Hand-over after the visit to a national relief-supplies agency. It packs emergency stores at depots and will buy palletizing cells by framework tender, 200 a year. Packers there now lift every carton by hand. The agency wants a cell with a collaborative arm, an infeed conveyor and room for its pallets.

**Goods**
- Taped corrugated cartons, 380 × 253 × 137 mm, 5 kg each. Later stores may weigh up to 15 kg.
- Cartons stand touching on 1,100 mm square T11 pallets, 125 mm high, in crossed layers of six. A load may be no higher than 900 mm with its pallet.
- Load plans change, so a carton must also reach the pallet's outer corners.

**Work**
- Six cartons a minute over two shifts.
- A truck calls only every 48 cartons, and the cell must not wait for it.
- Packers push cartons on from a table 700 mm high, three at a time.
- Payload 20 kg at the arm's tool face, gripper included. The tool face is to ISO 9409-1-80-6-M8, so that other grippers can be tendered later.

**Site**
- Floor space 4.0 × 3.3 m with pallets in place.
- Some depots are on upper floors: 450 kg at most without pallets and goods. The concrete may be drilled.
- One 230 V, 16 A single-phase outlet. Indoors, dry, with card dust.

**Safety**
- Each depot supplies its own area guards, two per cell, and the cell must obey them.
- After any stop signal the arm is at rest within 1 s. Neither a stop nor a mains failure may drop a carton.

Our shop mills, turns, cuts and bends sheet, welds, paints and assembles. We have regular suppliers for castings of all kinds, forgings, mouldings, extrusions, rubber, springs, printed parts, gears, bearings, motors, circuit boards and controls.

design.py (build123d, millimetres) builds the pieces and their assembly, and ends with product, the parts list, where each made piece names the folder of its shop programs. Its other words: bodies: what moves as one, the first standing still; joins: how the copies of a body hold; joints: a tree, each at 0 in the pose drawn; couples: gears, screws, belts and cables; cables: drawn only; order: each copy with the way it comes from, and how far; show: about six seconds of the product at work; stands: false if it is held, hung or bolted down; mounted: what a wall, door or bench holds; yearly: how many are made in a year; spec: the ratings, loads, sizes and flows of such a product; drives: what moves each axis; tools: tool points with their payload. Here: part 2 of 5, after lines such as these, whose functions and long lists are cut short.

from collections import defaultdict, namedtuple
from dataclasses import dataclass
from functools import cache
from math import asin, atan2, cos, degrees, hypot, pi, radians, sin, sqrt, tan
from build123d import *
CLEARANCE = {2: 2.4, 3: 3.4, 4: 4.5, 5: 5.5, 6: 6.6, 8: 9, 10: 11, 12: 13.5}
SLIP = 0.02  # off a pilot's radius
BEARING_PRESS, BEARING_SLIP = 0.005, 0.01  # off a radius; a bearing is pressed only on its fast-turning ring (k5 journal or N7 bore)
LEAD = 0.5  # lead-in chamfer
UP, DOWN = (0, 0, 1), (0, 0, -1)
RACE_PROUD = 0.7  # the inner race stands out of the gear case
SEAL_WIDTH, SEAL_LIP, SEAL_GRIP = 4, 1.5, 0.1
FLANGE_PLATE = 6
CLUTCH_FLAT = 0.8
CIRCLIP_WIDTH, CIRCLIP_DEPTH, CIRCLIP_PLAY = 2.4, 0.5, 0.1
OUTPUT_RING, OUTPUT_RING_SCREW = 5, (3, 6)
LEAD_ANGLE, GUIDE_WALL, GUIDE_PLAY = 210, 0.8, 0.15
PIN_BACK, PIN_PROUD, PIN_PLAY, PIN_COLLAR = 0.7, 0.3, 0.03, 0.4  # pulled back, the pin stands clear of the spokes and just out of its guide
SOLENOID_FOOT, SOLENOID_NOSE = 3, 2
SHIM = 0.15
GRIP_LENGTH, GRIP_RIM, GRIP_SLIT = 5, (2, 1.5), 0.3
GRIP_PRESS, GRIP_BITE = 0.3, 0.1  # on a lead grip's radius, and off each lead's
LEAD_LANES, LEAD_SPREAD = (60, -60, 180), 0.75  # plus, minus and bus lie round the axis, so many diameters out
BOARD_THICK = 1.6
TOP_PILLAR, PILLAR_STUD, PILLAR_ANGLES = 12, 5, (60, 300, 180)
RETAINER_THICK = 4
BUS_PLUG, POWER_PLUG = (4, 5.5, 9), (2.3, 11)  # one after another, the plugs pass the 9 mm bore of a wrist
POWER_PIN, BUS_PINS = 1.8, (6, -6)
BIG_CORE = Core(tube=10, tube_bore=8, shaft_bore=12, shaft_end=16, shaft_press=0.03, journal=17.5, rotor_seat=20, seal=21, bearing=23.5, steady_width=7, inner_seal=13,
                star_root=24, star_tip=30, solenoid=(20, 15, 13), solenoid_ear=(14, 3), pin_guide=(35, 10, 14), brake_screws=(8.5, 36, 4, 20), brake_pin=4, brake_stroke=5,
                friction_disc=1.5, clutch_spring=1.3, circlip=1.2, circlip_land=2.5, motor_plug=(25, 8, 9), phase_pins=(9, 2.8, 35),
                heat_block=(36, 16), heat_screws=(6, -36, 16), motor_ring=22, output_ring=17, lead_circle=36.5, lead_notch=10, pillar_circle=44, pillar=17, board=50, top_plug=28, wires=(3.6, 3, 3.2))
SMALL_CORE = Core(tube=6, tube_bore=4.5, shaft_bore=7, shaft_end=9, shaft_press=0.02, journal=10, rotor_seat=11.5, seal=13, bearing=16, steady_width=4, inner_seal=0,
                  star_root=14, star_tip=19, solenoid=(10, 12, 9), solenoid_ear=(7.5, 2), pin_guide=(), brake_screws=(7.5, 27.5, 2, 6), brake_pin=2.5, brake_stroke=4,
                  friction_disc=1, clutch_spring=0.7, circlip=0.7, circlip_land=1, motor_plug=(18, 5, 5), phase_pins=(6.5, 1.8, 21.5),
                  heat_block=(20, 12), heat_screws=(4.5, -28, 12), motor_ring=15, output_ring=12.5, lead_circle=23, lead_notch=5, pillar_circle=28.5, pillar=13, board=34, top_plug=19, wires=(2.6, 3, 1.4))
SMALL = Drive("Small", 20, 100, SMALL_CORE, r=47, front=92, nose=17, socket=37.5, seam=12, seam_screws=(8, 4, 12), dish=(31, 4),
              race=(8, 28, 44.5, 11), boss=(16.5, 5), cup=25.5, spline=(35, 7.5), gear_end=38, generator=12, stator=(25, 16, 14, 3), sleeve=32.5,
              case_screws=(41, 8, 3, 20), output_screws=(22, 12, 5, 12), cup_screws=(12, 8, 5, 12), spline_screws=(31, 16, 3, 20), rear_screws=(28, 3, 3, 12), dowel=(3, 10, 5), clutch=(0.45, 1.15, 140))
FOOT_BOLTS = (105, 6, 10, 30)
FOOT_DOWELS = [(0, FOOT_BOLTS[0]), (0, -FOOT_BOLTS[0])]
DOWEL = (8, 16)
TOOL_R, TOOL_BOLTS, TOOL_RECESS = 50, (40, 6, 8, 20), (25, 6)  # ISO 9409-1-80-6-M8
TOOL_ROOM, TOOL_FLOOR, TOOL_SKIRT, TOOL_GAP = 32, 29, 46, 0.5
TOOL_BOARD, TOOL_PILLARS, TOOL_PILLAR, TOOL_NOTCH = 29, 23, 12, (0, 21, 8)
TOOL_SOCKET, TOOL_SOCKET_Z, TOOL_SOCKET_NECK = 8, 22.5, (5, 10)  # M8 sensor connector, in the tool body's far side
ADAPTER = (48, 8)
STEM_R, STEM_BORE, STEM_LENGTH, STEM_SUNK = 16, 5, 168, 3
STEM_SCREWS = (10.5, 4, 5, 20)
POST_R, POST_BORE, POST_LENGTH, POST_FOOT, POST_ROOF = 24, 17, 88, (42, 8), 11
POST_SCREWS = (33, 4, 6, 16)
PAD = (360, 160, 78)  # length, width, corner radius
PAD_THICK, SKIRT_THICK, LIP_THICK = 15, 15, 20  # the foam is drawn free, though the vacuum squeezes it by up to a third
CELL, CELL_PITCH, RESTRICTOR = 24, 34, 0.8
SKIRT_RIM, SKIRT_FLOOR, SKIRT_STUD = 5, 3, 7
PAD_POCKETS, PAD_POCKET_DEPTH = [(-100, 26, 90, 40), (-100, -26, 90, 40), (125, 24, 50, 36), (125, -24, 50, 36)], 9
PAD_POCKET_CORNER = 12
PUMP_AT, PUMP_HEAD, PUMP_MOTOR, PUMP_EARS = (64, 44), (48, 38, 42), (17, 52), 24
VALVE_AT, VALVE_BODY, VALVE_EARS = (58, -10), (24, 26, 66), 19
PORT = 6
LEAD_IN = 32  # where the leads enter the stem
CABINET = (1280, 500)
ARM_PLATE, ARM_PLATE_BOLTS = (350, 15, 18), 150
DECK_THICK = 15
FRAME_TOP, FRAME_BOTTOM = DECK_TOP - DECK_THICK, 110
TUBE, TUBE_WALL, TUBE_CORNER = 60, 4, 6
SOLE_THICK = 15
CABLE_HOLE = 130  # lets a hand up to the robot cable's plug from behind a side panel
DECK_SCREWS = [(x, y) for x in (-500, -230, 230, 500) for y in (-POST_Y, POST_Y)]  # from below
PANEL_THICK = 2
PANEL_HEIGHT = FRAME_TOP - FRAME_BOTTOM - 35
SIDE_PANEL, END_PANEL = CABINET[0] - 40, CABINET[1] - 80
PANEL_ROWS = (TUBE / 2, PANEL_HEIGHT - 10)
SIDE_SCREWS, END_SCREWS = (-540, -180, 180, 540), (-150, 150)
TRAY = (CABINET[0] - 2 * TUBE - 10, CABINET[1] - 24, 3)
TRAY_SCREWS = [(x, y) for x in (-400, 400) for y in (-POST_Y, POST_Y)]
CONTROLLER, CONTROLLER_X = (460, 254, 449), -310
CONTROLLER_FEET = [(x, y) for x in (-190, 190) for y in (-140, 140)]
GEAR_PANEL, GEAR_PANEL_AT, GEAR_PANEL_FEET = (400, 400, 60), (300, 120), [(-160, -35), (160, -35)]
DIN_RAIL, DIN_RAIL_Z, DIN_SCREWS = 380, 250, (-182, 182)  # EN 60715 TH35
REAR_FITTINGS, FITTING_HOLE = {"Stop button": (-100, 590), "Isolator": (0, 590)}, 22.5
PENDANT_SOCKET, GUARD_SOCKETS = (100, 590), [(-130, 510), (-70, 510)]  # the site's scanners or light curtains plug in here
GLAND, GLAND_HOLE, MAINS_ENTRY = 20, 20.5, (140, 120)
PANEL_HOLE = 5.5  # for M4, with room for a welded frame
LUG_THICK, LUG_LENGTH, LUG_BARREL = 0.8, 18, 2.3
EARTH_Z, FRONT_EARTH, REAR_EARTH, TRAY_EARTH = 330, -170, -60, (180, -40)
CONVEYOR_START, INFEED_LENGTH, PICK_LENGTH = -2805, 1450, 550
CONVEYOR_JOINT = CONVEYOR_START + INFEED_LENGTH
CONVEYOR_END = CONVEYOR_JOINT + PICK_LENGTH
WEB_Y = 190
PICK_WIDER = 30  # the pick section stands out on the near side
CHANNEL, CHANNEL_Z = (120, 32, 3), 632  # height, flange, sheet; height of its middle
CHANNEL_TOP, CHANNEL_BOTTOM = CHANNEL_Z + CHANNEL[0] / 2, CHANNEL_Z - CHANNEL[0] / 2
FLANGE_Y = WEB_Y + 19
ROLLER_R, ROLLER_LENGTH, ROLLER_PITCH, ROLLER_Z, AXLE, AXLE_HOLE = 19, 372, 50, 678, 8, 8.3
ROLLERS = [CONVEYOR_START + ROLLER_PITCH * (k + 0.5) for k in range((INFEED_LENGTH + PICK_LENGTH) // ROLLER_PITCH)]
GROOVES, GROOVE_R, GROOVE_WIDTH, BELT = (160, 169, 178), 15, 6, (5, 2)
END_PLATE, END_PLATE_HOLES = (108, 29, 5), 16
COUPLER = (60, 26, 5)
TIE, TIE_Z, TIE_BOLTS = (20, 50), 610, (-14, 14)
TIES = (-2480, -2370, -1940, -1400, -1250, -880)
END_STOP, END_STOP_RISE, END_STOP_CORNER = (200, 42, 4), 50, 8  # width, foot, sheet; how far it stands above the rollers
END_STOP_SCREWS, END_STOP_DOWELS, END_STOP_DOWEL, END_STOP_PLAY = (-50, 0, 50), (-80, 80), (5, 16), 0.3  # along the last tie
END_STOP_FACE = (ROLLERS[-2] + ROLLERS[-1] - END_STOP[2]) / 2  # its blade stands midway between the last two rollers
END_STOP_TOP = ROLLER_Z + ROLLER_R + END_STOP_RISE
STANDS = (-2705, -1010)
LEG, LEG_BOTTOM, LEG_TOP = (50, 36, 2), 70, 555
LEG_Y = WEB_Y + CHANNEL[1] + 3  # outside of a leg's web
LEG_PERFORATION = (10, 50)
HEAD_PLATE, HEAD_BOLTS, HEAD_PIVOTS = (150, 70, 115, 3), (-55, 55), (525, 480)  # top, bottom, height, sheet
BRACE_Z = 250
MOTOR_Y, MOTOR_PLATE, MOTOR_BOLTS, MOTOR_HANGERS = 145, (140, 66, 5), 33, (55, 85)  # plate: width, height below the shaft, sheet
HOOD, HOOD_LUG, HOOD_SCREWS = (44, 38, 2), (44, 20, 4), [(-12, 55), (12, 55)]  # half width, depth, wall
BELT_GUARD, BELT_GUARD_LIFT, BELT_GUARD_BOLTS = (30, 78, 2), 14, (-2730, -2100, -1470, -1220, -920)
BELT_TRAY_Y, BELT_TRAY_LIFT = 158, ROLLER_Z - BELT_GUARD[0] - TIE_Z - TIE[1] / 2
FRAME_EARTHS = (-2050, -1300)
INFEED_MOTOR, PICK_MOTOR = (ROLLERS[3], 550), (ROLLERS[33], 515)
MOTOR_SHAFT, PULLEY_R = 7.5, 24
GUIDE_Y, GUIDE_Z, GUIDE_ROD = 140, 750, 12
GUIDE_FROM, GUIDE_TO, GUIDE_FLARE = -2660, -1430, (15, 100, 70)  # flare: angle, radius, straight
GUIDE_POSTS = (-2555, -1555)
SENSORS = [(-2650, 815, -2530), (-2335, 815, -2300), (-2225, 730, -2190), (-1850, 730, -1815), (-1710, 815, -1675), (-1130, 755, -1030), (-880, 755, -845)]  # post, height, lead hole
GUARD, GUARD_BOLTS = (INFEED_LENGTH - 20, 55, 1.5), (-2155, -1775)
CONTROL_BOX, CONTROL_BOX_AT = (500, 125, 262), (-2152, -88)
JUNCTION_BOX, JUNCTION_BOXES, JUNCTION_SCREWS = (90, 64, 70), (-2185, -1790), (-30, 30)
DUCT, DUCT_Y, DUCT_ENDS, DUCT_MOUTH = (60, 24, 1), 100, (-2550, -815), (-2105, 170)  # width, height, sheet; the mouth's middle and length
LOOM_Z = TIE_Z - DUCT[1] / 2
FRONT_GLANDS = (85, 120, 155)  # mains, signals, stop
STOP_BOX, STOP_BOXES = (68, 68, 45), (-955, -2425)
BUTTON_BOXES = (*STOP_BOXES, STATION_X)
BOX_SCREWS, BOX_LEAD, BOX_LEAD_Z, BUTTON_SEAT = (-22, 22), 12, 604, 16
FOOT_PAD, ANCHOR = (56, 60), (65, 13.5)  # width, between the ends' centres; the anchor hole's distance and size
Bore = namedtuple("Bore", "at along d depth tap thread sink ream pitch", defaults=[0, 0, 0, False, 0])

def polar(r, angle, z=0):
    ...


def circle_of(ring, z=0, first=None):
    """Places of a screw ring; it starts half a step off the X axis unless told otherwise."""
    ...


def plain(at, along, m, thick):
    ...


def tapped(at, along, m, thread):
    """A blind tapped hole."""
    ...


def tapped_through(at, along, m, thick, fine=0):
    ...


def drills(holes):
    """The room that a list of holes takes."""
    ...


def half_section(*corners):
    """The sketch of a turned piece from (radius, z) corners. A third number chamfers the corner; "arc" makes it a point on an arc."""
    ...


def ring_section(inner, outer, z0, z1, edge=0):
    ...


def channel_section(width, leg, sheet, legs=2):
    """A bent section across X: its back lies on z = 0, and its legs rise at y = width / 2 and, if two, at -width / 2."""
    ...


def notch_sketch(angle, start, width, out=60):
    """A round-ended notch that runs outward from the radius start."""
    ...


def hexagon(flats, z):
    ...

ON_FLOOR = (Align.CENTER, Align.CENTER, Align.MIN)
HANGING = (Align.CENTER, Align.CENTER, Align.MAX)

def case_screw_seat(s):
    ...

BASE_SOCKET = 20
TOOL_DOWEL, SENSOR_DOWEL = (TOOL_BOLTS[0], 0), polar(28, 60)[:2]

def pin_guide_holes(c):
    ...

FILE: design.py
@cache
def make_pin_guide(c):
    """Bears the stop pin right up to the spokes, so that the solenoid takes no side load."""
    with BuildPart() as part:
        Box(*c.pin_guide)
        add(drills(pin_guide_holes(c)), mode=Mode.SUBTRACT)
    return part.part


@cache
def make_board(r, circle, notch, pins=(), hole=0):
    with BuildPart() as part:
        with BuildSketch():
            Circle(r)
            add(notch_sketch(*notch), mode=Mode.SUBTRACT)
            with Locations(*[polar(circle, a) for a in PILLAR_ANGLES]):
                Circle(1.6, mode=Mode.SUBTRACT)
            for x, y, d in pins:
                with Locations((x, y)):
                    Circle(d / 2, mode=Mode.SUBTRACT)
            if hole:
                Circle(hole, mode=Mode.SUBTRACT)
        extrude(amount=BOARD_THICK)
    return part.part


def make_drive_board(c):
    pitch, d, out = c.phase_pins
    pins = (*((x, y, POWER_PIN) for x in (c.top_plug, c.edge_plug) for y in BUS_PINS), *((x, -out, d) for x in (-pitch, 0, pitch)))
    return make_board(c.board, c.pillar_circle, c.notch, pins, c.tube + 1)


def make_tool_board():
    return make_board(TOOL_BOARD, TOOL_PILLARS, TOOL_NOTCH)


@cache
def make_lead_guide(c):
    """A trough in the notches of rear flange and board, which keeps the stator's leads off the star wheel."""
    width = c.lead_notch - 2 * GUIDE_PLAY
    with BuildPart() as part:
        with BuildSketch(Plane.XY.offset(-FLANGE_PLATE / 2)):
            add(notch_sketch(0, c.lead_circle, width))
            add(notch_sketch(0, c.lead_circle, width - 2 * GUIDE_WALL), mode=Mode.SUBTRACT)
            Rectangle(2 * (c.lead_circle + c.lead_notch), 2 * width, mode=Mode.INTERSECT)
        extrude(amount=FLANGE_PLATE / 2 + c.pillar + BOARD_THICK)
    return part.part


@cache
def make_cable_retainer(c):
    with BuildPart() as part:
        with BuildSketch():
            Circle(c.tube + 3)
            for a in PILLAR_ANGLES[:2]:
                with Locations(polar(c.pillar_circle / 2, a)):
                    SlotCenterToCenter(c.pillar_circle, 8, rotation=a)
                with Locations(polar(c.pillar_circle, a)):
                    Circle(CLEARANCE[3] / 2, mode=Mode.SUBTRACT)
            Circle(c.tube_bore, mode=Mode.SUBTRACT)
        extrude(amount=RETAINER_THICK)
    return part.part


# ================================================================ arm: the bought pieces of a joint
@cache
def make_ring(inner, outer, width, edge=0.3):
    with BuildPart() as part:
        revolve(ring_section(inner, outer, 0, width, edge), Axis.Z)
    return part.part


def make_inner_ring(bore, outside, width):
    return make_ring(bore, bore + 0.32 * (outside - bore), width, 0)


def make_outer_ring(bore, outside, width):
    return make_ring(bore + 0.35 * (outside - bore), outside, width)


@cache
def make_outer_race(s):
    _, way, outside, width = s.race
    way, seat, vee = way + 0.05, case_screw_seat(s), width / 5
    with BuildPart() as part:
        revolve(half_section((way, 0), (s.socket, 0, LEAD), (s.socket, seat), (outside - 0.01, seat), (outside - 0.01, width, LEAD), (way, width),
                             (way, width / 2 + vee), (way + vee, width / 2), (way, width / 2 - vee)), Axis.Z)
        add(drills([plain(p, UP, s.case_screws[2], width) for p in circle_of(s.case_screws, seat)]), mode=Mode.SUBTRACT)
    return part.part


CUP_SUNK = 2  # the flexspline's boss is piloted in the inner race


def inner_race_holes(s):
    width = s.race[3]
    return ([Bore(p, UP, s.output_screws[2], width + RACE_PROUD) for p in circle_of(s.output_screws, -RACE_PROUD)]
            + [Bore(p, DOWN, s.cup_screws[2], width - CUP_SUNK - SHIM + RACE_PROUD) for p in circle_of(s.cup_screws, width - CUP_SUNK - SHIM)])


@cache
def make_inner_race(s):
    bore, way, _, width = s.race
    vee = width / 5
    with BuildPart() as part:
        revolve(half_section((bore, -RACE_PROUD, LEAD), (way, -RACE_PROUD), (way, width / 2 - vee), (way + vee, width / 2), (way, width / 2 + vee), (way, width),
                             (s.boss[0] + SLIP, width, LEAD), (s.boss[0] + SLIP, width - CUP_SUNK - SHIM), (bore, width - CUP_SUNK - SHIM)), Axis.Z)
        add(drills(inner_race_holes(s)), mode=Mode.SUBTRACT)
    return part.part


@cache
def make_friction_shim(s):
    with BuildPart() as part:
        revolve(ring_section(s.race[0], s.boss[0], -SHIM, 0), Axis.Z)
        add(drills([plain(p, DOWN, s.cup_screws[2], SHIM) for p in circle_of(s.cup_screws)]), mode=Mode.SUBTRACT)
    return part.part


@cache
def make_flexspline(s):
    (boss, thick), z = s.boss, s.race[3] - CUP_SUNK
    floor, mouth = z + thick - 1.5, s.gear_end - 0.5
    with BuildPart() as part:
        revolve(half_section((s.race[0], z), (boss, z, LEAD), (boss, floor), (s.cup, floor, 1), (s.cup, mouth), (s.cup - 0.8, mouth), (s.cup - 0.8, floor + 0.8, 0.6),
                             (boss + 2, floor + 0.8), (boss + 1, z + thick), (s.race[0], z + thick)), Axis.Z)
        add(drills([plain(p, UP, s.cup_screws[2], thick) for p in circle_of(s.cup_screws, z)]), mode=Mode.SUBTRACT)
    return part.part


@cache
def make_circular_spline(s):
    r, width = s.spline
    with BuildPart() as part:
        revolve(ring_section(s.cup + 0.1, r - 0.01, s.gear_end - width, s.gear_end, LEAD), Axis.Z)
        add(drills([plain(p, DOWN, s.spline_screws[2], width) for p in circle_of(s.spline_screws, s.gear_end)]), mode=Mode.SUBTRACT)
    return part.part


@cache
def make_wave_generator(s):
    c, z, end, cam = s.core, s.generator_front, s.gear_end - 1, s.gear_end - s.spline[1]
    with BuildPart() as part:
        revolve(half_section((c.shaft_end - BEARING_PRESS, z, 0.3), (c.shaft_end + 5, z, LEAD), (c.shaft_end + 5, cam), (s.cup - 0.85, cam, LEAD), (s.cup - 0.85, end, LEAD), (c.shaft_end, end, 0.3),
                             (c.shaft_end, z + c.steady_width + 0.6), (c.shaft_end - 1, z + c.steady_width + 0.6), (c.shaft_end - 1, z + c.steady_width), (c.shaft_end - BEARING_PRESS, z + c.steady_width)), Axis.Z)
    return part.part


@cache
def make_stator(s):
    r, bore, stack, winding = s.stator
    with BuildPart() as part:
        revolve(ring_section(bore, r, 0, stack, LEAD), Axis.Z)
        revolve(ring_section(bore + 1, r - 2, -winding, stack + winding, 1), Axis.Z)
    return part.part


def make_rotor(s):
    return make_ring(s.core.rotor_seat, s.stator[1] - 0.5, s.stator[2], LEAD)


@cache
def make_shaft_seal(c):
    with BuildPart() as part:
        revolve(half_section((c.journal + 0.8, SEAL_WIDTH), (c.seal + SEAL_GRIP, SEAL_WIDTH), (c.seal + SEAL_GRIP, 0, LEAD), (c.seal - 1, 0), (c.seal - 1, SEAL_WIDTH - 1),
                             (c.journal + 1.5, SEAL_WIDTH - 1), (c.journal + 0.8, 0.5), (c.journal - SEAL_GRIP, 0.5), (c.journal - SEAL_GRIP, 1)), Axis.Z)
    return part.part


@cache
def make_friction_disc(c):
    with BuildPart() as part:
        with BuildSketch():
            Circle(c.star_root)
            Circle(c.shaft_end, mode=Mode.SUBTRACT)
            with PolarLocations(c.shaft_end - CLUTCH_FLAT, 2, start_angle=90):
                Rectangle(2, c.shaft_end, align=(Align.MIN, Align.CENTER))
        extrude(amount=c.friction_disc)
    return part.part


@cache
def make_clutch_spring(s):
    """A disc spring at its fitted height, with a ground land at each edge."""
    c, sheet = s.core, s.clutch[0]
    inner, outer, high = c.shaft_end + 0.2, c.star_root, c.clutch_spring
    with BuildPart() as part:
        revolve(half_section((inner, high - sheet), (outer - 1, 0), (outer, 0), (outer, sheet), (inner + 1, high), (inner, high)), Axis.Z)
    return part.part


@cache
def make_circlip(c):
    inner = c.star_seat - CIRCLIP_DEPTH
    with BuildPart() as part:
        with BuildSketch():
            Circle(inner + CIRCLIP_WIDTH)
            Circle(inner, mode=Mode.SUBTRACT)
            add(notch_sketch(90, 0, inner / 3), mode=Mode.SUBTRACT)
        extrude(amount=c.circlip)
    return part.part


def output_ring_holes(c):
    return [Bore((-c.output_ring, 0, OUTPUT_RING / 2), (1, 0, 0), OUTPUT_RING_SCREW[0], c.output_ring - c.tail + 0.5)]


@cache
def make_output_ring(c):
    with BuildPart() as part:
        revolve(ring_section(c.tail + SLIP, c.output_ring, 0, OUTPUT_RING, 0.2), Axis.Z)
        add(drills(output_ring_holes(c)), mode=Mode.SUBTRACT)
    return part.part


def brake_line(c):
    """The solenoid's front face; Z runs back along the pin."""
    return Plane((0, c.solenoid_front, c.pin_lift), (1, 0, 0), (0, 1, 0))


def solenoid_seat(c):
    """Its ears lie on the back of the pin guide, or in a wrist on the rear flange."""
    return brake_line(c) if c.pin_guide else Plane((0, c.brake_screws[1], 0), (1, 0, 0), UP)


@cache
def make_brake_solenoid(c):
    """Shown powered, its pin drawn back from the star wheel; without power its spring pushes the pin in between the spokes."""
    (width, length, high), (x, m), line = c.solenoid, c.solenoid_ear, brake_line(c)
    room = c.brake_pin + PIN_COLLAR
    with BuildPart() as part:
        with Locations((0, c.solenoid_front + length / 2, c.pin_lift - high / 2 if c.pin_guide else 0)):
            Box(width, length, high, align=ON_FLOOR)
        with BuildSketch(solenoid_seat(c)):
            SlotCenterToCenter(2 * x, 2 * m + 0.5)
            with Locations((-x, 0), (x, 0)):
                Circle(CLEARANCE[m] / 2, mode=Mode.SUBTRACT)
        extrude(amount=SOLENOID_FOOT)
        revolve(line * half_section((0, 0), (c.brake_pin, 0), (c.brake_pin, SOLENOID_NOSE), (room, SOLENOID_NOSE), (room, length - 1), (0, length - 1)),
                Axis(line.origin, line.z_dir), mode=Mode.SUBTRACT)
    return part.part


@cache
def make_brake_pin(c):
    r, line = c.brake_pin - PIN_PLAY, brake_line(c)
    tip, shoulder, tail = c.star_tip + PIN_BACK - c.solenoid_front, SOLENOID_NOSE + c.brake_stroke, c.solenoid[1] - 1
    with BuildPart() as part:
        revolve(line * half_section((0, tip), (r, tip, LEAD), (r, shoulder), (r + PIN_COLLAR, shoulder), (r + PIN_COLLAR, tail), (0, tail)), Axis(line.origin, line.z_dir))
    return part.part


# A bundle of leads: the name of its grips, their bore, and each lead's diameter by its lane. Only the bus cable goes on to the tool.
Bundle = namedtuple("Bundle", "name bore leads")
ARM_LEADS, ELBOW_LEADS, WRIST_LEADS = (Bundle(name, bore.tube_bore, tuple((k, leads.wires[k // 2]) for k in range(3)))
                                       for name, bore, leads in (("Arm", BIG_CORE, BIG_CORE), ("Elbow", BIG_CORE, SMALL_CORE), ("Wrist", SMALL_CORE, SMALL_CORE)))
HAND_LEADS = Bundle("Hand", SMALL_CORE.tube_bore, WRIST_LEADS.leads[2:])


def lane_radius(b):
    return LEAD_SPREAD * max(d for _, d in b.leads) if len(b.leads) > 1 else 0


@cache
def make_lead_grip(b):
    """A rubber plug that is slit to each hole. It goes round leads that have their plugs on, and its bore squeezes it on them."""
    body, (rim, thick) = b.bore + GRIP_PRESS, GRIP_RIM
    with BuildPart() as part:
        revolve(half_section((0, -GRIP_LENGTH), (body, -GRIP_LENGTH, LEAD), (body, 0), (b.bore + rim, 0), (b.bore + rim, thick, LEAD), (0, thick)), Axis.Z)
        with BuildSketch(Plane.XY.offset(thick)):
            for k, d in b.leads:
                with Locations(Rot(0, 0, LEAD_LANES[k]) * Pos(lane_radius(b), 0)):
                    Circle(d / 2 - GRIP_BITE)
                    Rectangle(2 * b.bore, GRIP_SLIT, align=(Align.MIN, Align.CENTER))
        extrude(amount=-thick - GRIP_LENGTH, mode=Mode.SUBTRACT)
    return part.part


@cache
def make_block(length, width, high, edge=0.5):
    with BuildPart() as part:
        Box(length, width, high, align=ON_FLOOR)
        fillet(part.edges().filter_by(Axis.Z), edge)
    return part.part


@cache
def make_plug(length, width, high):
    """A socket with its plug in it, keyed by two bevelled corners."""
    with BuildPart() as part:
        Box(length, width, high, align=ON_FLOOR)
        chamfer(part.edges().filter_by(Axis.Z).group_by(Axis.Y)[-1], 1.2)
    return part.part


@cache
def make_power_plug():
    """One pole, mated; plus has the pin on the board and minus the socket, so that they can't be swapped."""
    r, length = POWER_PLUG
    with BuildPart() as part:
        Cylinder(r, length, align=ON_FLOOR)
        Box(2 * r + 0.4, 2 * r + 0.4, length / 2, align=ON_FLOOR)
    return part.part


@cache
def make_pillar(length):
    with BuildPart() as part:
        extrude(hexagon(5.5, 0), length)
        Cylinder(1.5, PILLAR_STUD, align=HANGING)
        with Locations((0, 0, length)):
            Cylinder(1.5, PILLAR_STUD + 2, align=HANGING, mode=Mode.SUBTRACT)
    return part.part


@cache
def make_round_socket(thread, length):
    with BuildPart() as part:
        extrude(hexagon(thread + 4, 0), 3)
        Cylinder(thread / 2, length, align=HANGING)
    return part.part


@cache
def make_round_plug(thread, r, length, depth):
    with BuildPart() as part:
        revolve(half_section((thread / 2, 0), (r, 0), (r, length, r / 4), (0, length), (0, depth), (thread / 2, depth)), Axis.Z)
    return part.part


BASE_PLUG, GRIPPER_PLUG, GRIPPER_PLUG_TAIL = (BASE_SOCKET, 14, 60, 12), (TOOL_SOCKET, 5.5, 17, 7), (12, 4, 18)
TOOL_SOCKET_THREADS = [(0, TOOL_ROOM - SMALL.rim), (TOOL_SOCKET_NECK[1], TOOL_SOCKET_NECK[1] + GRIPPER_PLUG[3] - 1)]


@cache
def make_tool_socket():
    (r, neck), ((_, inner), (_, outer)) = TOOL_SOCKET_NECK, TOOL_SOCKET_THREADS
    with BuildPart() as part:
        revolve(half_section((0, inner), (TOOL_SOCKET / 2, inner), (TOOL_SOCKET / 2, 0), (r, 0), (r, neck), (TOOL_SOCKET / 2, neck), (TOOL_SOCKET / 2, outer), (0, outer)), Axis.Z)
        extrude(hexagon(2 * r + 1, neck - 3), 3)
    return part.part


@cache
def make_gripper_plug():
    """Angled; its lead leaves along X."""
    z, r, length = GRIPPER_PLUG_TAIL
    nut = make_round_plug(*GRIPPER_PLUG)
    with BuildPart() as part:
        add(nut)
        with BuildSketch(Plane.YZ):
            with Locations((0, z)):
                Circle(r)
        extrude(amount=length)
    return part.part


# ================================================================ gripper; Z points from the tool face to the carton
def adapter_section():
    (r, thick), pilot = ADAPTER, TOOL_RECESS[0] - SLIP
    return half_section((STEM_BORE, -4), (pilot, -4, LEAD), (pilot, 0), (r, 0, LEAD), (r, thick, LEAD), (STEM_R + SLIP, thick, LEAD), (STEM_R + SLIP, thick - STEM_SUNK), (STEM_BORE, thick - STEM_SUNK))


def adapter_holes():
    m = STEM_SCREWS[2]
    return ([plain(p, UP, TOOL_BOLTS[2], ADAPTER[1]) for p in circle_of(TOOL_BOLTS)] + [Bore((*TOOL_DOWEL, 0), UP, DOWEL[0] - 0.02, ADAPTER[1] + 1.5, ream=True)]
            + [Bore(p, UP, CLEARANCE[m], 10) for p in circle_of(STEM_SCREWS, -4)])


ADAPTER_COUNTERBORE = (9, 4)


@cache
def make_adapter():
    with BuildPart() as part:
        revolve(adapter_section(), Axis.Z)
        add(drills(adapter_holes()), mode=Mode.SUBTRACT)
        with Locations(*circle_of(STEM_SCREWS, -4)):
            Cylinder(ADAPTER_COUNTERBORE[0] / 2, ADAPTER_COUNTERBORE[1], align=ON_FLOOR, mode=Mode.SUBTRACT)
    return part.part


def stem_section():
    return half_section((STEM_BORE, 0), (STEM_R, 0, LEAD), (STEM_R, STEM_LENGTH, LEAD), (STEM_BORE, STEM_LENGTH))


def stem_holes():
    return ([tapped(p, way, STEM_SCREWS[2], 17) for z, way in ((0, UP), (STEM_LENGTH, DOWN)) for p in circle_of(STEM_SCREWS, z)]
            + [Bore((-STEM_R, 0, LEAD_IN), (1, 0, 0), 8, STEM_R - 1, sink=10)])


@cache
def make_stem():
    with BuildPart() as part:
        revolve(stem_section(), Axis.Z)
        add(drills(stem_holes()), mode=Mode.SUBTRACT)
    return part.part


def pad_post_section():
    foot, thick = POST_FOOT
    return half_section((STEM_R + SLIP, 0, LEAD), (POST_R, 0, 3), (POST_R, POST_LENGTH - thick, 1.5), (foot, POST_LENGTH - thick, 1), (foot, POST_LENGTH, LEAD),
                        (POST_BORE, POST_LENGTH, LEAD), (POST_BORE, POST_ROOF), (STEM_BORE, POST_ROOF), (STEM_BORE, STEM_SUNK), (STEM_R + SLIP, STEM_SUNK))


LEAD_OUT = POST_LENGTH - 28  # where the pump's and the valve's leads leave the post


def pad_post_holes():
    return [plain(p, DOWN, POST_SCREWS[2], POST_FOOT[1]) for p in circle_of(POST_SCREWS, POST_LENGTH, 0)]


def pad_post_roof_holes():
    return [plain(p, UP, STEM_SCREWS[2], POST_ROOF - STEM_SUNK) for p in circle_of(STEM_SCREWS, STEM_SUNK)]


def pad_post_side_holes():
    return [Bore(polar(POST_R, a, LEAD_OUT), polar(-1, a), 5, POST_R - POST_BORE + 1) for a in (degrees(atan2(y, x)) for x, y in (PUMP_AT, VALVE_AT))]


@cache
def make_pad_post():
    with BuildPart() as part:
        revolve(pad_post_section(), Axis.Z)
        add(drills(pad_post_holes() + pad_post_roof_holes() + pad_post_side_holes()), mode=Mode.SUBTRACT)
    return part.part


def suction_plate_holes():
    units = ((PUMP_AT, PUMP_EARS), (VALVE_AT, VALVE_EARS))
    return ([tapped(p, UP, POST_SCREWS[2], 9.5) for p in circle_of(POST_SCREWS, 0, 0)]
            + [tapped((x, y + side * ear, 0), UP, 4, 9.5) for (x, y), ear in units for side in (-1, 1)]
            + [Bore((x, y, 0), UP, PORT, PAD_THICK + 0.5) for (x, y), _ in units])

@cache
def make_suction_plate():
    with BuildPart() as part:
        with BuildSketch():
            RectangleRounded(*PAD)
        extrude(amount=PAD_THICK)
        with BuildSketch():
            for x, y, length, width in PAD_POCKETS:
                with Locations((x, y)):
                    RectangleRounded(length, width, PAD_POCKET_CORNER)
        extrude(amount=PAD_POCKET_DEPTH, mode=Mode.SUBTRACT)
        add(drills(suction_plate_holes()), mode=Mode.SUBTRACT)
    return part.part


def pad_grid(shift, margin):
    """Points of the cells' square grid, shifted by so many pitches, that lie a margin inside the pad's outline."""
    length, width, corner = PAD
    grid = [(CELL_PITCH * (i + shift), CELL_PITCH * (j + shift)) for i in range(-5, 6) for j in range(-2, 3)]
    return [(x, y) for x, y in grid if hypot(max(abs(x) - length / 2 + corner, 0), max(abs(y) - width / 2 + corner, 0)) <= corner - margin]


CELLS, SKIRT_STUDS = pad_grid(0.5, CELL), pad_grid(0, CELL)


def restrictor_holes():
    return [Bore((x, y, SKIRT_THICK), DOWN, RESTRICTOR, SKIRT_FLOOR + 0.5) for x, y in CELLS]


@cache
def make_suction_skirt():
    """A tray under the plate, which spreads the vacuum over the cells; studs prop its floor."""
    with BuildPart() as part:
        with BuildSketch():
            RectangleRounded(*PAD)
        extrude(amount=SKIRT_THICK)
        with BuildSketch():
            RectangleRounded(PAD[0] - 2 * SKIRT_RIM, PAD[1] - 2 * SKIRT_RIM, PAD[2] - SKIRT_RIM)
            with Locations(*SKIRT_STUDS):
                Circle(SKIRT_STUD / 2, mode=Mode.SUBTRACT)
        extrude(amount=SKIRT_THICK - SKIRT_FLOOR, mode=Mode.SUBTRACT)
        add(drills(restrictor_holes()), mode=Mode.SUBTRACT)
    return part.part


@cache
def make_suction_lip():
    with BuildPart() as part:
        with BuildSketch():
            RectangleRounded(*PAD)
            with Locations(*CELLS):
                Circle(CELL / 2, mode=Mode.SUBTRACT)
        extrude(amount=LIP_THICK)
    return part.part


@cache
def make_manifold_unit(size, ears):
    """A pump head or valve that is flanged over a port, with its own face seal."""
    with BuildPart() as part:
        Box(*size, align=ON_FLOOR)
        fillet(part.edges().filter_by(Axis.Z), 4)
        with BuildSketch():
            SlotCenterToCenter(2 * ears, 10, rotation=90)
            with Locations((0, -ears), (0, ears)):
                Circle(CLEARANCE[4] / 2, mode=Mode.SUBTRACT)
        extrude(amount=4)
        Cylinder(PORT / 2, 15, align=ON_FLOOR, mode=Mode.SUBTRACT)
    return part.part


# ================================================================ cabinet
LONG_RAIL, CROSS_RAIL, CORNER_POST = CABINET[0] - 2 * TUBE, CABINET[1] - 2 * TUBE, FRAME_TOP - FRAME_BOTTOM
TOP_ROW = FRAME_BOTTOM + PANEL_ROWS[1] - (FRAME_TOP - TUBE / 2)


def panel_screw_holes(along, z):
    return [tapped_through((x, -TUBE / 2, z), (0, 1, 0), 4, TUBE_WALL) for x in along]


def top_rail_holes():
    """The deck's screws go up through the rail, and a wide hole below lets head and key in."""
    places = sorted({x for x, _ in DECK_SCREWS})
    return panel_screw_holes(SIDE_SCREWS, TOP_ROW) + [plain((x, 0, TUBE / 2), DOWN, 8, TUBE_WALL) for x in places] + [Bore((x, 0, -TUBE / 2), UP, 16, TUBE_WALL + 0.5) for x in places]


def bottom_rail_holes():
    return panel_screw_holes(SIDE_SCREWS, 0) + [tapped_through((x, 0, TUBE / 2), DOWN, 4, TUBE_WALL) for x in sorted({x for x, _ in TRAY_SCREWS})]


FRAME_TUBES = {"Corner post": (CORNER_POST, []), "Top rail": (LONG_RAIL, top_rail_holes()), "Bottom rail": (LONG_RAIL, bottom_rail_holes()), "Bearer": (CROSS_RAIL, []),
               "Top end rail": (CROSS_RAIL, panel_screw_holes(END_SCREWS, TOP_ROW)),
               "Bottom end rail": (CROSS_RAIL, panel_screw_holes(END_SCREWS, 0) + [tapped_through((0, 0, TUBE / 2), DOWN, 4, TUBE_WALL)])}
for tube_name in ("Corner post", "Bearer"):
    FRAME_TUBES[tube_name][1].append(Bore((0, TUBE / 2, 0), (0, -1, 0), 5, TUBE_WALL + 0.5))  # vent for welding


@cache
def make_frame_tube(name):
    length, holes = FRAME_TUBES[name]
    with BuildPart() as part:
        with BuildSketch(Plane.YZ):
            RectangleRounded(TUBE, TUBE, TUBE_CORNER)
            RectangleRounded(TUBE - 2 * TUBE_WALL, TUBE - 2 * TUBE_WALL, TUBE_CORNER - TUBE_WALL, mode=Mode.SUBTRACT)
        extrude(amount=length / 2, both=True)
        add(drills(holes), mode=Mode.SUBTRACT)
    return part.part


def sole_holes(size):
    return [tapped_through((0, 0, size[2]), DOWN, 16, size[2])]


POST_SOLE = (TUBE, TUBE, SOLE_THICK)


@cache
def make_sole(size):
    with BuildPart() as part:
        with BuildSketch():
            RectangleRounded(*size[:2], TUBE_CORNER)
        extrude(amount=size[2])
        add(drills(sole_holes(size)), mode=Mode.SUBTRACT)
    return part.part


ARM_PLATE_SCREWS = [(x * ARM_PLATE_BOLTS, y * ARM_PLATE_BOLTS) for x in (-1, 0, 1) for y in (-1, 0, 1) if x or y]


def deck_holes():
    return [tapped((x, y, 0), UP, 8, 9.5) for x, y in DECK_SCREWS] + [tapped_through((x, y, 0), UP, 12, DECK_THICK) for x, y in ARM_PLATE_SCREWS]


@cache
def make_deck():
    with BuildPart() as part:
        with BuildSketch():
            RectangleRounded(CABINET[0] + 2 * PANEL_THICK, CABINET[1] + 2 * PANEL_THICK, 10)
            Circle(CABLE_HOLE / 2, mode=Mode.SUBTRACT)
        extrude(amount=DECK_THICK)
        add(drills(deck_holes()), mode=Mode.SUBTRACT)
    return part.part


def arm_plate_holes():
    thick = ARM_PLATE[1]
    return ([Bore((x, y, thick), DOWN, CLEARANCE[12], thick + 0.5, sink=2.24 * 12) for x, y in ARM_PLATE_SCREWS]
            + [tapped_through(p, DOWN, FOOT_BOLTS[2], thick) for p in circle_of(FOOT_BOLTS, thick, 0)]
            + [Bore((x, y, thick), DOWN, DOWEL[0] - 0.02, thick + 1.5, ream=True) for x, y in FOOT_DOWELS])


@cache
def make_arm_plate():
    side, thick, corner = ARM_PLATE
    with BuildPart() as part:
        with BuildSketch():
            RectangleRounded(side, side, corner)
            Circle(CABLE_HOLE / 2, mode=Mode.SUBTRACT)
        extrude(amount=thick)
        add(drills(arm_plate_holes()), mode=Mode.SUBTRACT)
    return part.part


def panel_sketch(width, screws, earth=0, openings=()):
    with BuildSketch() as sketch:
        RectangleRounded(width, PANEL_HEIGHT, 4, align=(Align.CENTER, Align.MIN))
        for x, y, d in [*openings, (earth, EARTH_Z - FRAME_BOTTOM, CLEARANCE[4]), *((x, y, PANEL_HOLE) for x in screws for y in PANEL_ROWS)]:
            with Locations((x, y)):
                Circle(d / 2, mode=Mode.SUBTRACT)
    return sketch.sketch


@cache
def make_side_panel():
    with BuildPart() as part:
        extrude(panel_sketch(SIDE_PANEL, SIDE_SCREWS), PANEL_THICK)
    return part.part


@cache
def make_front_panel():
    with BuildPart() as part:
        extrude(panel_sketch(END_PANEL, END_SCREWS, FRONT_EARTH, [(-y, LOOM_Z - FRAME_BOTTOM, GLAND_HOLE) for y in FRONT_GLANDS]), PANEL_THICK)
    return part.part


@cache
def make_rear_panel():
    openings = [(*p, FITTING_HOLE) for p in REAR_FITTINGS.values()] + [(*p, GLAND_HOLE) for p in (MAINS_ENTRY, PENDANT_SOCKET, *GUARD_SOCKETS)]
    with BuildPart() as part:
        extrude(panel_sketch(END_PANEL, END_SCREWS, REAR_EARTH, openings), PANEL_THICK)
    return part.part


def tray_holes():
    feet = [(CONTROLLER_X + x, y) for x, y in CONTROLLER_FEET] + [(GEAR_PANEL_AT[0] + x, GEAR_PANEL_AT[1] + y) for x, y in GEAR_PANEL_FEET]
    return [plain((x, y, 0), UP, 5, TRAY[2]) for x, y in feet] + [plain((*TRAY_EARTH, 0), UP, 4, TRAY[2])]


@cache
def make_tray():
    with BuildPart() as part:
        with BuildSketch():
            RectangleRounded(*TRAY[:2], 5)
            with Locations(*TRAY_SCREWS):
                Circle(PANEL_HOLE / 2, mode=Mode.SUBTRACT)
        extrude(amount=TRAY[2])
        add(drills(tray_holes()), mode=Mode.SUBTRACT)
    return part.part


def gear_panel_holes():
    return [plain((x, -PANEL_THICK, DIN_RAIL_Z), (0, 1, 0), 4, PANEL_THICK) for x in DIN_SCREWS]


@cache
def make_gear_panel():
    width, high, foot = GEAR_PANEL
    with BuildPart() as part:
        extrude(Pos(0, -foot / 2, 0) * channel_section(foot, high, PANEL_THICK, 1), width / 2, both=True)
        add(drills([Bore((x, y, 0), UP, 6, PANEL_THICK) for x, y in GEAR_PANEL_FEET] + gear_panel_holes()), mode=Mode.SUBTRACT)
    return part.part


@cache
def make_din_rail():
    with BuildPart() as part:
        with BuildSketch(Plane.YZ):
            Polygon((-13.5, 0), (13.5, 0), (13.5, 6.5), (17.5, 6.5), (17.5, 7.5), (12.5, 7.5), (12.5, 1), (-12.5, 1), (-12.5, 7.5), (-17.5, 7.5), (-17.5, 6.5), (-13.5, 6.5), align=None)
        extrude(amount=DIN_RAIL / 2, both=True)
        add(drills([plain((x, 0, 0), UP, 4, 1) for x in DIN_SCREWS]), mode=Mode.SUBTRACT)
    return part.part


@cache
def make_din_device(width, depth):
    """A rail-mounted device whose catches hook 0.6 behind the rail's lips."""
    with BuildPart() as part:
        with BuildSketch(Plane.YZ):
            side = [(17.55, 7.5), (17.55, 6.45), (16.9, 6.45), (17.6, 4), (45, 4), (45, depth - 18), (22.5, depth - 18), (22.5, depth)]
            Polygon(*side, *((-y, z) for y, z in reversed(side)), align=None)
        extrude(amount=width / 2, both=True)
    return part.part


@cache
def make_controller():
    with BuildPart() as part:
        Box(*CONTROLLER, align=ON_FLOOR)
        fillet(part.edges().filter_by(Axis.Z), 12)
        with BuildSketch():
            with Locations(*CONTROLLER_FEET):
                RectangleRounded(30, 30, 4)
                Circle(3, mode=Mode.SUBTRACT)
        extrude(amount=PANEL_THICK)
    return part.part


@cache
def make_panel_head(r, high):
    """The outer half of a fitting for a 22.5 mm hole (IEC 60947-5-1), with its M22 neck."""
    with BuildPart() as part:
        revolve(half_section((0, -14), (11, -14), (11, 0), (15, 0), (15, high / 2), (r, high / 2), (r, high, 4), (0, high)), Axis.Z)
    return part.part


@cache
def make_panel_block():
    with BuildPart() as part:
        Box(40, 40, 45, align=HANGING)
        fillet(part.edges().filter_by(Axis.Z), 5)
        Cylinder(11, 15, align=HANGING, mode=Mode.SUBTRACT)
    return part.part


@cache
def make_cable_gland():
    with BuildPart() as part:
        extrude(hexagon(24, 0), 5)
        revolve(half_section((0, -10), (GLAND / 2, -10), (GLAND / 2, 8), (11.5, 8), (11.5, 25, 4), (0, 25)), Axis.Z)
        Cylinder(5, 60, mode=Mode.SUBTRACT)
    return part.part


@cache
def make_gland_nut():
    with BuildPart() as part:
        extrude(hexagon(26, 0), 6)
        Cylinder(GLAND / 2, 20, mode=Mode.SUBTRACT)
    return part.part


@cache
def make_earth_lug():
    with BuildPart() as part:
        with BuildSketch():
            Circle(4.5)
            Rectangle(10, 3, align=(Align.MIN, Align.CENTER))
            Circle(2.15, mode=Mode.SUBTRACT)
        extrude(amount=LUG_THICK)
        with BuildSketch(Plane.YZ.offset(LUG_LENGTH)):
            with Locations((0, LUG_BARREL)):
                Circle(LUG_BARREL - 0.1)
        extrude(amount=-10)
    return part.part


@cache
def make_cable_duct():
    # Steel trunking with rubber-edged openings. Its lid is drawn as part of it, with a hole under each screw
    (width, high, sheet), (start, end), (mouth, length) = DUCT, DUCT_ENDS, DUCT_MOUTH
    with BuildPart() as part:
        with BuildSketch(Plane.YZ):
            Rectangle(width, high)
            Rectangle(width - 2 * sheet, high - 2 * sheet, mode=Mode.SUBTRACT)
        extrude(amount=end - start)
        with BuildSketch(Plane.XZ):
            with Locations(*[(x - start, 0) for _, _, x in SENSORS]):
                SlotOverall(24, 12)
            with Locations(*[(x - start, 0) for x in STOP_BOXES]):
                RectangleRounded(2 * BOX_LEAD + 20, high - 4 * sheet, 4)
        extrude(amount=-width, mode=Mode.SUBTRACT)
        with BuildSketch():
            with Locations((mouth - start, 0)):
                RectangleRounded(length, width - 4 * sheet, 5)
            with Locations(*[(x - start, 0) for x in TIES]):
                Circle(6)
        extrude(amount=-high, mode=Mode.SUBTRACT)
        add(drills([plain((x - start, 0, high / 2), DOWN, 4, sheet) for x in TIES]), mode=Mode.SUBTRACT)
    return part.part


@cache
def make_grommet(bore, hole, sheet):
    with BuildPart() as part:
        revolve(half_section((bore / 2, -1.5), (hole / 2 + 0.8, -1.5, 0.7), (hole / 2 + 0.8, 0), (hole / 2, 0), (hole / 2, sheet),
                             (hole / 2 + 2, sheet), (hole / 2 + 2, sheet + 1.5, 0.7), (bore / 2, sheet + 1.5)), Axis.Z)
    return part.part


@cache
def make_levelling_foot(high):
    """M16 spindle on a pad with a lug for a floor anchor."""
    with BuildPart() as part:
        with BuildSketch():
            with Locations((0, FOOT_PAD[1] / 2)):
                SlotCenterToCenter(FOOT_PAD[1], FOOT_PAD[0], rotation=90)
            with Locations((0, ANCHOR[0])):
                Circle(ANCHOR[1] / 2, mode=Mode.SUBTRACT)
        extrude(amount=5)
        revolve(half_section((0, 5), (24, 5), (12, 16), (8, 16), (8, high, 1), (0, high)), Axis.Z)
    return part.part


# ================================================================ conveyor
SIDE_FRAMES = {"Near infeed frame": (CONVEYOR_START, CONVEYOR_JOINT, -1), "Far infeed frame": (CONVEYOR_START, CONVEYOR_JOINT, 1),
               "Near pick frame": (CONVEYOR_JOINT + END_PLATE[2], CONVEYOR_END, -1), "Far pick frame": (CONVEYOR_JOINT, CONVEYOR_END, 1)}


def wider(x):
    return PICK_WIDER * (x > CONVEYOR_JOINT)


def across(x, side, y):
    """The Y of what lies y off the conveyor's middle, on that side and in that section."""
    return y if side > 0 else -y - wider(x)


def frame_plane(name):
    """The inner face of a side frame's web; Z points out of the conveyor."""
    start, end, side = SIDE_FRAMES[name]
    return Plane(((start + end) / 2, across(end, side, WEB_Y), CHANNEL_Z), (1, 0, 0), (0, side, 0))


def hangers(motor):
    return [(motor[0] + side * MOTOR_HANGERS[0], motor[1] + MOTOR_HANGERS[1]) for side in (-1, 1)]


def side_frame_holes(name):
    start, end, side = SIDE_FRAMES[name]
    web = [(x, ROLLER_Z, AXLE_HOLE) for x in ROLLERS] + [(x, TIE_Z + dz, CLEARANCE[8]) for x in TIES for dz in TIE_BOLTS]
    top = list(GUIDE_POSTS)
    bottom = [(x + dx, CLEARANCE[8]) for x in STANDS for dx in HEAD_BOLTS]
    if side > 0:
        web += [(x, z, CLEARANCE[8]) for motor in (INFEED_MOTOR, PICK_MOTOR) for x, z in hangers(motor)] + [(x, LOOM_Z, 8) for _, _, x in SENSORS]
        web += [(x, TIE_Z, CLEARANCE[4]) for x in FRAME_EARTHS] + [(x + dx, CHANNEL_Z, CLEARANCE[4]) for x in BUTTON_BOXES for dx in BOX_SCREWS]
        web += [(x + dx, BOX_LEAD_Z, 11) for x in BUTTON_BOXES for dx in (-BOX_LEAD, BOX_LEAD)]
        top += [*BELT_GUARD_BOLTS, *(x for x, _, _ in SENSORS)]
    else:
        web += [(PICK_MOTOR[0] + dx, CHANNEL_Z - 10, 14) for dx in (0, 45)]
        top += GUARD_BOLTS
        bottom += [(x + dx, CLEARANCE[5]) for x in JUNCTION_BOXES for dx in JUNCTION_SCREWS]
    plane, sheet = frame_plane(name), CHANNEL[2]
    holes = ([((x, across(x, side, WEB_Y), z), UP, d) for x, z, d in web] + [((x, across(x, side, FLANGE_Y), CHANNEL_TOP), (0, side, 0), CLEARANCE[6]) for x in top]
             + [((x, across(x, side, FLANGE_Y), CHANNEL_BOTTOM), (0, -side, 0), d) for x, d in bottom])
    return [Bore(tuple(plane.to_local_coords(Vector(p))), way, d, sheet + 0.5) for p, way, d in holes if start < p[0] < end]


@cache
def make_side_frame(name):
    start, end, _ = SIDE_FRAMES[name]
    with BuildPart() as part:
        extrude(channel_section(*CHANNEL), (end - start) / 2, both=True)
        add(drills(side_frame_holes(name)), mode=Mode.SUBTRACT)
    return part.part


@cache
def make_end_plate(wider=0):
    """About its bolt line; a wider one caps the end of a frame that stands further out."""
    high, width, thick = END_PLATE
    with BuildPart() as part:
        with BuildSketch():
            with Locations((WEB_Y + CHANNEL[2] - FLANGE_Y, 0)):
                Rectangle(width + wider, high, align=(Align.MIN, Align.CENTER))
            with Locations(*[(x, side * END_PLATE_HOLES) for x in {0, wider} for side in (-1, 1)]):
                Circle(CLEARANCE[8] / 2, mode=Mode.SUBTRACT)
        extrude(amount=thick)
    return part.part


@cache
def make_coupler():
    with BuildPart() as part:
        with BuildSketch():
            RectangleRounded(COUPLER[1], COUPLER[0], 5)
            with Locations((0, -END_PLATE_HOLES), (0, END_PLATE_HOLES)):
                Circle(CLEARANCE[8] / 2, mode=Mode.SUBTRACT)
        extrude(amount=COUPLER[2])
    return part.part


BELT_GUARD_Y = WEB_Y + CHANNEL[1] - BELT_GUARD[1]
INFEED, PICK = (CONVEYOR_START, CONVEYOR_JOINT - 1), (CONVEYOR_JOINT + 1, CONVEYOR_END)


def along(section, places):
    return [x - section[0] for x in places if section[0] < x < section[1]]


def guard_angle(section, leg, side):
    """Half of the box round a section's belt heads, notched for the rollers. Y points down from their axes, and Z to the side frame."""
    half, _, sheet = BELT_GUARD
    high = half - 0.5
    with BuildPart() as angle:
        extrude(Pos(0, side * (half - high / 2), 0) * Rot(0, 0, 90 - 90 * side) * channel_section(high, leg, sheet, 1), section[1] - section[0], dir=(1, 0, 0))
        add(drills([Bore((x, 0, 0), UP, 2 * ROLLER_R + 4, sheet) for x in along(section, ROLLERS)]), mode=Mode.SUBTRACT)
    return angle.part


@cache
def make_belt_guard(section):
    """The upper half; unbolted, it comes off with rollers, belts and posts in place."""
    leg, bolt_line = BELT_GUARD[1], FLANGE_Y - BELT_GUARD_Y
    angle = guard_angle(section, leg, -1)
    with BuildPart() as part:
        add(angle)
        with BuildSketch(Plane.XZ):
            with Locations(*[(x, leg) for x in along(section, (*GUIDE_POSTS, *(sensor[0] for sensor in SENSORS)))]):
                SlotCenterToCenter(2 * (leg - bolt_line), GUIDE_ROD + 2, rotation=90)
            with Locations(*[(x, bolt_line) for x in along(section, BELT_GUARD_BOLTS)]):
                SlotCenterToCenter(2, CLEARANCE[6])
        extrude(amount=BELT_GUARD[0], mode=Mode.SUBTRACT)
    return part.part


@cache
def make_belt_tray(section):
    """The lower half, which stands on the ties and lets the motor's belt through."""
    leg = WEB_Y - 2 - BELT_GUARD_Y
    angle = guard_angle(section, leg, 1)
    with BuildPart() as part:
        add(angle)
        with BuildSketch(Plane.XZ):
            with Locations(*[(x, GROOVES[0] - 5 - BELT_GUARD_Y) for x in along(section, (INFEED_MOTOR[0], PICK_MOTOR[0]))]):
                Rectangle(2 * PULLEY_R, leg, align=(Align.CENTER, Align.MIN))
            with Locations(*[(x, BELT_TRAY_Y - BELT_GUARD_Y) for x in along(section, TIES)]):
                SlotCenterToCenter(2, CLEARANCE[6])
        extrude(amount=-BELT_GUARD[0], mode=Mode.SUBTRACT)
    return part.part


GUARD_MIDDLE = (CONVEYOR_START + CONVEYOR_JOINT) / 2


@cache
def make_axle_guard():
    length, skirt, sheet = GUARD
    with BuildPart() as part:
        extrude(channel_section(34, skirt, sheet, 1), length / 2, both=True)
        add(drills([plain((x - GUARD_MIDDLE, 0, 0), UP, 6, sheet) for x in GUIDE_POSTS + GUARD_BOLTS]), mode=Mode.SUBTRACT)
    return part.part


TIE_LENGTH, BRACE_LENGTH = 2 * WEB_Y, 2 * (LEG_Y - LEG[2])


def cross_bar_holes(length):
    return [tapped((0, side * length / 2, z), (0, -side, 0), 8, 17) for side in (-1, 1) for z in TIE_BOLTS]


@cache
def make_cross_bar(length):
    with BuildPart() as part:
        Box(TIE[0], length, TIE[1])
        add(drills(cross_bar_holes(length)), mode=Mode.SUBTRACT)
    return part.part


TIE_NOTCH = DUCT[0] + 2


def end_stop_seat_holes():
    """Both ties of the pick section have them, so either goes in either place."""
    (d, length), middle, top = END_STOP_DOWEL, PICK_WIDER / 2, TIE[1] / 2
    return ([tapped((0, middle + y, top), DOWN, 8, 19) for y in END_STOP_SCREWS]
            + [Bore((0, middle + y, top), DOWN, d - 0.02, length - END_STOP[2] + 1, ream=True) for y in END_STOP_DOWELS])


def tie_holes(longer=0, carries_box=False):
    return (cross_bar_holes(TIE_LENGTH + longer) + [tapped((0, DUCT_Y + longer / 2, 0), UP, 4, 9), tapped((0, BELT_TRAY_Y + longer / 2, TIE[1] / 2), DOWN, 6, 17)]
            + [plain((0, CONTROL_BOX_AT[1] + y, TIE[1] / 2), DOWN, 6, TIE[1]) for y in (-40, 40)] * carries_box + end_stop_seat_holes() * (longer > 0))


@cache
def make_tie(longer=0, carries_box=False):
    with BuildPart() as part:
        Box(TIE[0], TIE_LENGTH + longer, TIE[1])
        with Locations((0, DUCT_Y + longer / 2, 0)):
            Box(TIE[0], TIE_NOTCH, TIE[1], align=HANGING, mode=Mode.SUBTRACT)
        add(drills(tie_holes(longer, carries_box)), mode=Mode.SUBTRACT)
    return part.part


@cache
def make_end_stop():
    """An angle on the last tie, about its line of screws; Y points downstream."""
    width, foot, sheet = END_STOP
    reach, high = END_STOP_FACE + sheet - TIES[-1], END_STOP_TOP - TIE_Z - TIE[1] / 2
    with BuildPart() as part:
        extrude(Pos(0, reach - foot / 2, 0) * channel_section(foot, high, sheet, 1), width / 2, both=True)
        fillet(part.edges().filter_by(Axis.Y).group_by(Axis.Z)[-1] + part.edges().filter_by(Axis.Z).group_by(Axis.Y)[0], END_STOP_CORNER)
        add(drills([plain((x, 0, 0), UP, 8, sheet) for x in END_STOP_SCREWS]
                   + [Bore((x, 0, 0), UP, END_STOP_DOWEL[0] + END_STOP_PLAY, sheet) for x in END_STOP_DOWELS]), mode=Mode.SUBTRACT)
    return part.part


@cache
def make_leg():
    """Along X from its lower end."""
    (width, flange, sheet), (d, pitch), length = LEG, LEG_PERFORATION, LEG_TOP - LEG_BOTTOM
    with BuildPart() as part:
        extrude(channel_section(*LEG), length, dir=(1, 0, 0))
        add(drills([plain((z - LEG_BOTTOM, 0, 0), UP, 8, sheet) for z in (*HEAD_PIVOTS, *(BRACE_Z + dz for dz in TIE_BOLTS))]
                   + [Bore((x, -width / 2, flange / 2 + 2), (0, 1, 0), d, width) for x in range(pitch, length - pitch, pitch)]), mode=Mode.SUBTRACT)
    return part.part


@cache
def make_stand_head():
    """Its top flange lies in y = 0; the curved slot lets a leg stand plumb under a sloping bed."""
    top, bottom, high, sheet = HEAD_PLATE
    slot, pivot = (z - CHANNEL_BOTTOM for z in HEAD_PIVOTS)
    with BuildPart() as part:
        extrude(Pos(0, -high / 2, 0) * channel_section(high, 36, sheet, 1), top / 2, both=True)
        with BuildSketch():
            for side in (-1, 1):
                Polygon(*[(side * top / 2, -45), (side * bottom / 2, -high), (side * top / 2, -high)][::side], align=None)
            with Locations((0, pivot)):
                Circle(CLEARANCE[8] / 2)
            SlotArc(Edge.make_circle(slot - pivot, Plane((0, pivot, 0)), 68, 112), CLEARANCE[8])
        extrude(amount=sheet, mode=Mode.SUBTRACT)
        add(drills([plain((x, 0, LEG_Y + sheet - FLANGE_Y), (0, -1, 0), 8, sheet) for x in HEAD_BOLTS]), mode=Mode.SUBTRACT)
    return part.part


MOTOR_SCREWS = [(x * MOTOR_BOLTS, y * MOTOR_BOLTS) for x in (-1, 1) for y in (-1, 1)]


def headroom(motor):
    return ROLLER_Z - BELT_GUARD[0] - 1 - motor[1]


def hood_holes():
    return [tapped_through((x, y, 0), UP, 4, MOTOR_PLATE[2]) for x, y in HOOD_SCREWS]


@cache
def make_belt_hood(motor):
    """Closes round pulley and belt on the motor plate, and slides off downward."""
    half, depth, wall = HOOD
    with BuildPart() as part:
        for inset, mode in ((0, Mode.ADD), (wall, Mode.SUBTRACT)):
            with BuildSketch() as outline:
                with Locations((0, -headroom(motor))):
                    Rectangle(2 * (half - inset), headroom(motor) + half - inset, align=(Align.CENTER, Align.MIN))
                fillet(outline.vertices().group_by(Axis.Y)[-1], 7 - inset)
            extrude(amount=depth - inset, mode=mode)
        with BuildSketch():
            with Locations((0, half - wall)):
                Rectangle(*HOOD_LUG[:2], align=(Align.CENTER, Align.MIN))
            with Locations(*HOOD_SCREWS):
                Circle(CLEARANCE[4] / 2, mode=Mode.SUBTRACT)
        extrude(amount=HOOD_LUG[2])
    return part.part


@cache
def make_motor_plate(motor):
    """About the motor's shaft; Y points down."""
    width, below, thick = MOTOR_PLATE
    with BuildPart() as part:
        with BuildSketch():
            with Locations((0, below)):
                RectangleRounded(width, below + headroom(motor), 10, align=(Align.CENTER, Align.MAX))
            Circle(15, mode=Mode.SUBTRACT)
            with Locations(*MOTOR_SCREWS):
                SlotCenterToCenter(6, CLEARANCE[6], rotation=90, mode=Mode.SUBTRACT)  # to tension the belt
            with Locations(*[(side * MOTOR_HANGERS[0], -MOTOR_HANGERS[1]) for side in (-1, 1)]):
                Circle(CLEARANCE[8] / 2, mode=Mode.SUBTRACT)
        extrude(amount=thick)
        add(drills(hood_holes()), mode=Mode.SUBTRACT)
    return part.part


SPACER = (10, 5, WEB_Y - MOTOR_Y - MOTOR_PLATE[2])  # radius, wall, length


def make_motor_spacer():
    r, wall, length = SPACER
    return make_ring(r - wall, r, length, 0)


def gearmotor_holes():
    return [Bore((x, y, 0), DOWN, 6, 14) for x, y in MOTOR_SCREWS]


@cache
def make_infeed_gearmotor():
    """Right-angle gear head; its output face lies in z = 0."""
    motor, cover = Plane((-50, 0, -46), UP, (-1, 0, 0)), 150
    with BuildPart() as part:
        Box(100, 90, 90, align=HANGING)
        fillet(part.edges().filter_by(Axis.Z), 8)
        revolve(motor * half_section((0, 0), (42, 0), (42, 110), (45, 110), (45, cover, 6), (26, cover), (26, cover + 4, 2), (0, cover + 4)), Axis(motor.origin, motor.z_dir))
        with BuildSketch(motor.offset(cover)):  # vents in the fan's cover
            with PolarLocations(32.5, 16):
                SlotOverall(10, 6)
        extrude(amount=-3, mode=Mode.SUBTRACT)
        add(drills(gearmotor_holes()), mode=Mode.SUBTRACT)
        Cylinder(MOTOR_SHAFT + 0.05, 30, align=HANGING, mode=Mode.SUBTRACT)
    return part.part


@cache
def make_pick_gearmotor():
    with BuildPart() as part:
        revolve(half_section((0, 0), (58, 0, 3), (58, -90), (64, -90), (64, -230), (70, -230), (70, -315, 12), (0, -315)), Axis.Z)
        add(drills(gearmotor_holes()), mode=Mode.SUBTRACT)
        Cylinder(MOTOR_SHAFT + 0.05, 30, align=HANGING, mode=Mode.SUBTRACT)
    return part.part


PULLEY_SCREW = 29  # from the motor's face


@cache
def make_motor_shaft():
    with BuildPart() as part:
        revolve(half_section((0, -30), (MOTOR_SHAFT, -30), (MOTOR_SHAFT, 36, LEAD), (0, 36)), Axis.Z)
        with Locations((0, MOTOR_SHAFT + 4, PULLEY_SCREW)):
            Box(20, 10, 16, mode=Mode.SUBTRACT)
    return part.part


@cache
def make_motor_pulley():
    groove = GROOVES[0] - MOTOR_Y
    with BuildPart() as part:
        revolve(half_section((MOTOR_SHAFT + 0.01, groove - 7), (PULLEY_R + 3, groove - 7), (PULLEY_R + 3, groove + 7), (16, groove + 7), (16, 36, 1), (MOTOR_SHAFT + 0.01, 36)), Axis.Z)
        revolve(ring_section(PULLEY_R, PULLEY_R + 4, groove - GROOVE_WIDTH / 2, groove + GROOVE_WIDTH / 2), Axis.Z, mode=Mode.SUBTRACT)
        add(drills([Bore((0, 16, PULLEY_SCREW), (0, -1, 0), 6, 12)]), mode=Mode.SUBTRACT)
    return part.part


@cache
def make_roller(longer=0):
    with BuildPart() as part:
        revolve(ring_section(AXLE / 2 + 0.05, ROLLER_R, -ROLLER_LENGTH / 2 - longer, ROLLER_LENGTH / 2), Axis.Z)
        for z in GROOVES:
            revolve(ring_section(GROOVE_R, ROLLER_R + 1, z - GROOVE_WIDTH / 2, z + GROOVE_WIDTH / 2), Axis.Z, mode=Mode.SUBTRACT)
    return part.part


@cache
def make_roller_axle(longer=0):
    with BuildPart() as part:
        with Locations((0, 0, -longer / 2)):
            Cylinder(AXLE / 2, 2 * WEB_Y + 20 + longer)
        chamfer(part.edges().filter_by(GeomType.CIRCLE), 1)
        for side, more in ((-1, longer), (1, 0)):
            revolve(ring_section(AXLE / 2, 7, side * (ROLLER_LENGTH / 2 + 0.1 + more), side * (WEB_Y + more)), Axis.Z)
    return part.part


@cache
def make_belt(r, span):
    """From a roller's groove at the origin to a wheel of radius r along X."""
    lean = 90 + degrees(asin((r - GROOVE_R) / span))
    with BuildPart() as part:
        with BuildSketch():
            for out, mode in ((BELT[1], Mode.ADD), (0, Mode.SUBTRACT)):
                (ax, ay, _), (bx, by, _) = polar(GROOVE_R + out, lean), polar(r + out, lean)
                with BuildLine():
                    ThreePointArc((ax, ay), (-GROOVE_R - out, 0), (ax, -ay))
                    Line((ax, -ay), (span + bx, -by))
                    ThreePointArc((span + bx, -by), (span + r + out, 0), (span + bx, by))
                    Line((span + bx, by), (ax, ay))
                make_face(mode=mode)
        extrude(amount=BELT[0] / 2, both=True)
    return part.part


@cache
def make_guide_rail():
    """Along X from its downstream end; the mouth flares toward Y."""
    angle, r, straight = GUIDE_FLARE
    with BuildPart() as part:
        with BuildLine():
            run = Line((0, 0), (GUIDE_TO - GUIDE_FROM, 0))
            bend = JernArc(run @ 1, run % 1, r, angle)
            PolarLine(bend @ 1, straight, angle)
        with BuildSketch(Plane.YZ):
            Circle(GUIDE_ROD / 2)
        sweep()
    return part.part


def post_holes():
    return [tapped((0, 0, 0), UP, 6, 16)]


@cache
def make_rod(length, tapped_end=True):
    with BuildPart() as part:
        Cylinder(GUIDE_ROD / 2, length, align=ON_FLOOR)
        if tapped_end:
            add(drills(post_holes()), mode=Mode.SUBTRACT)
    return part.part
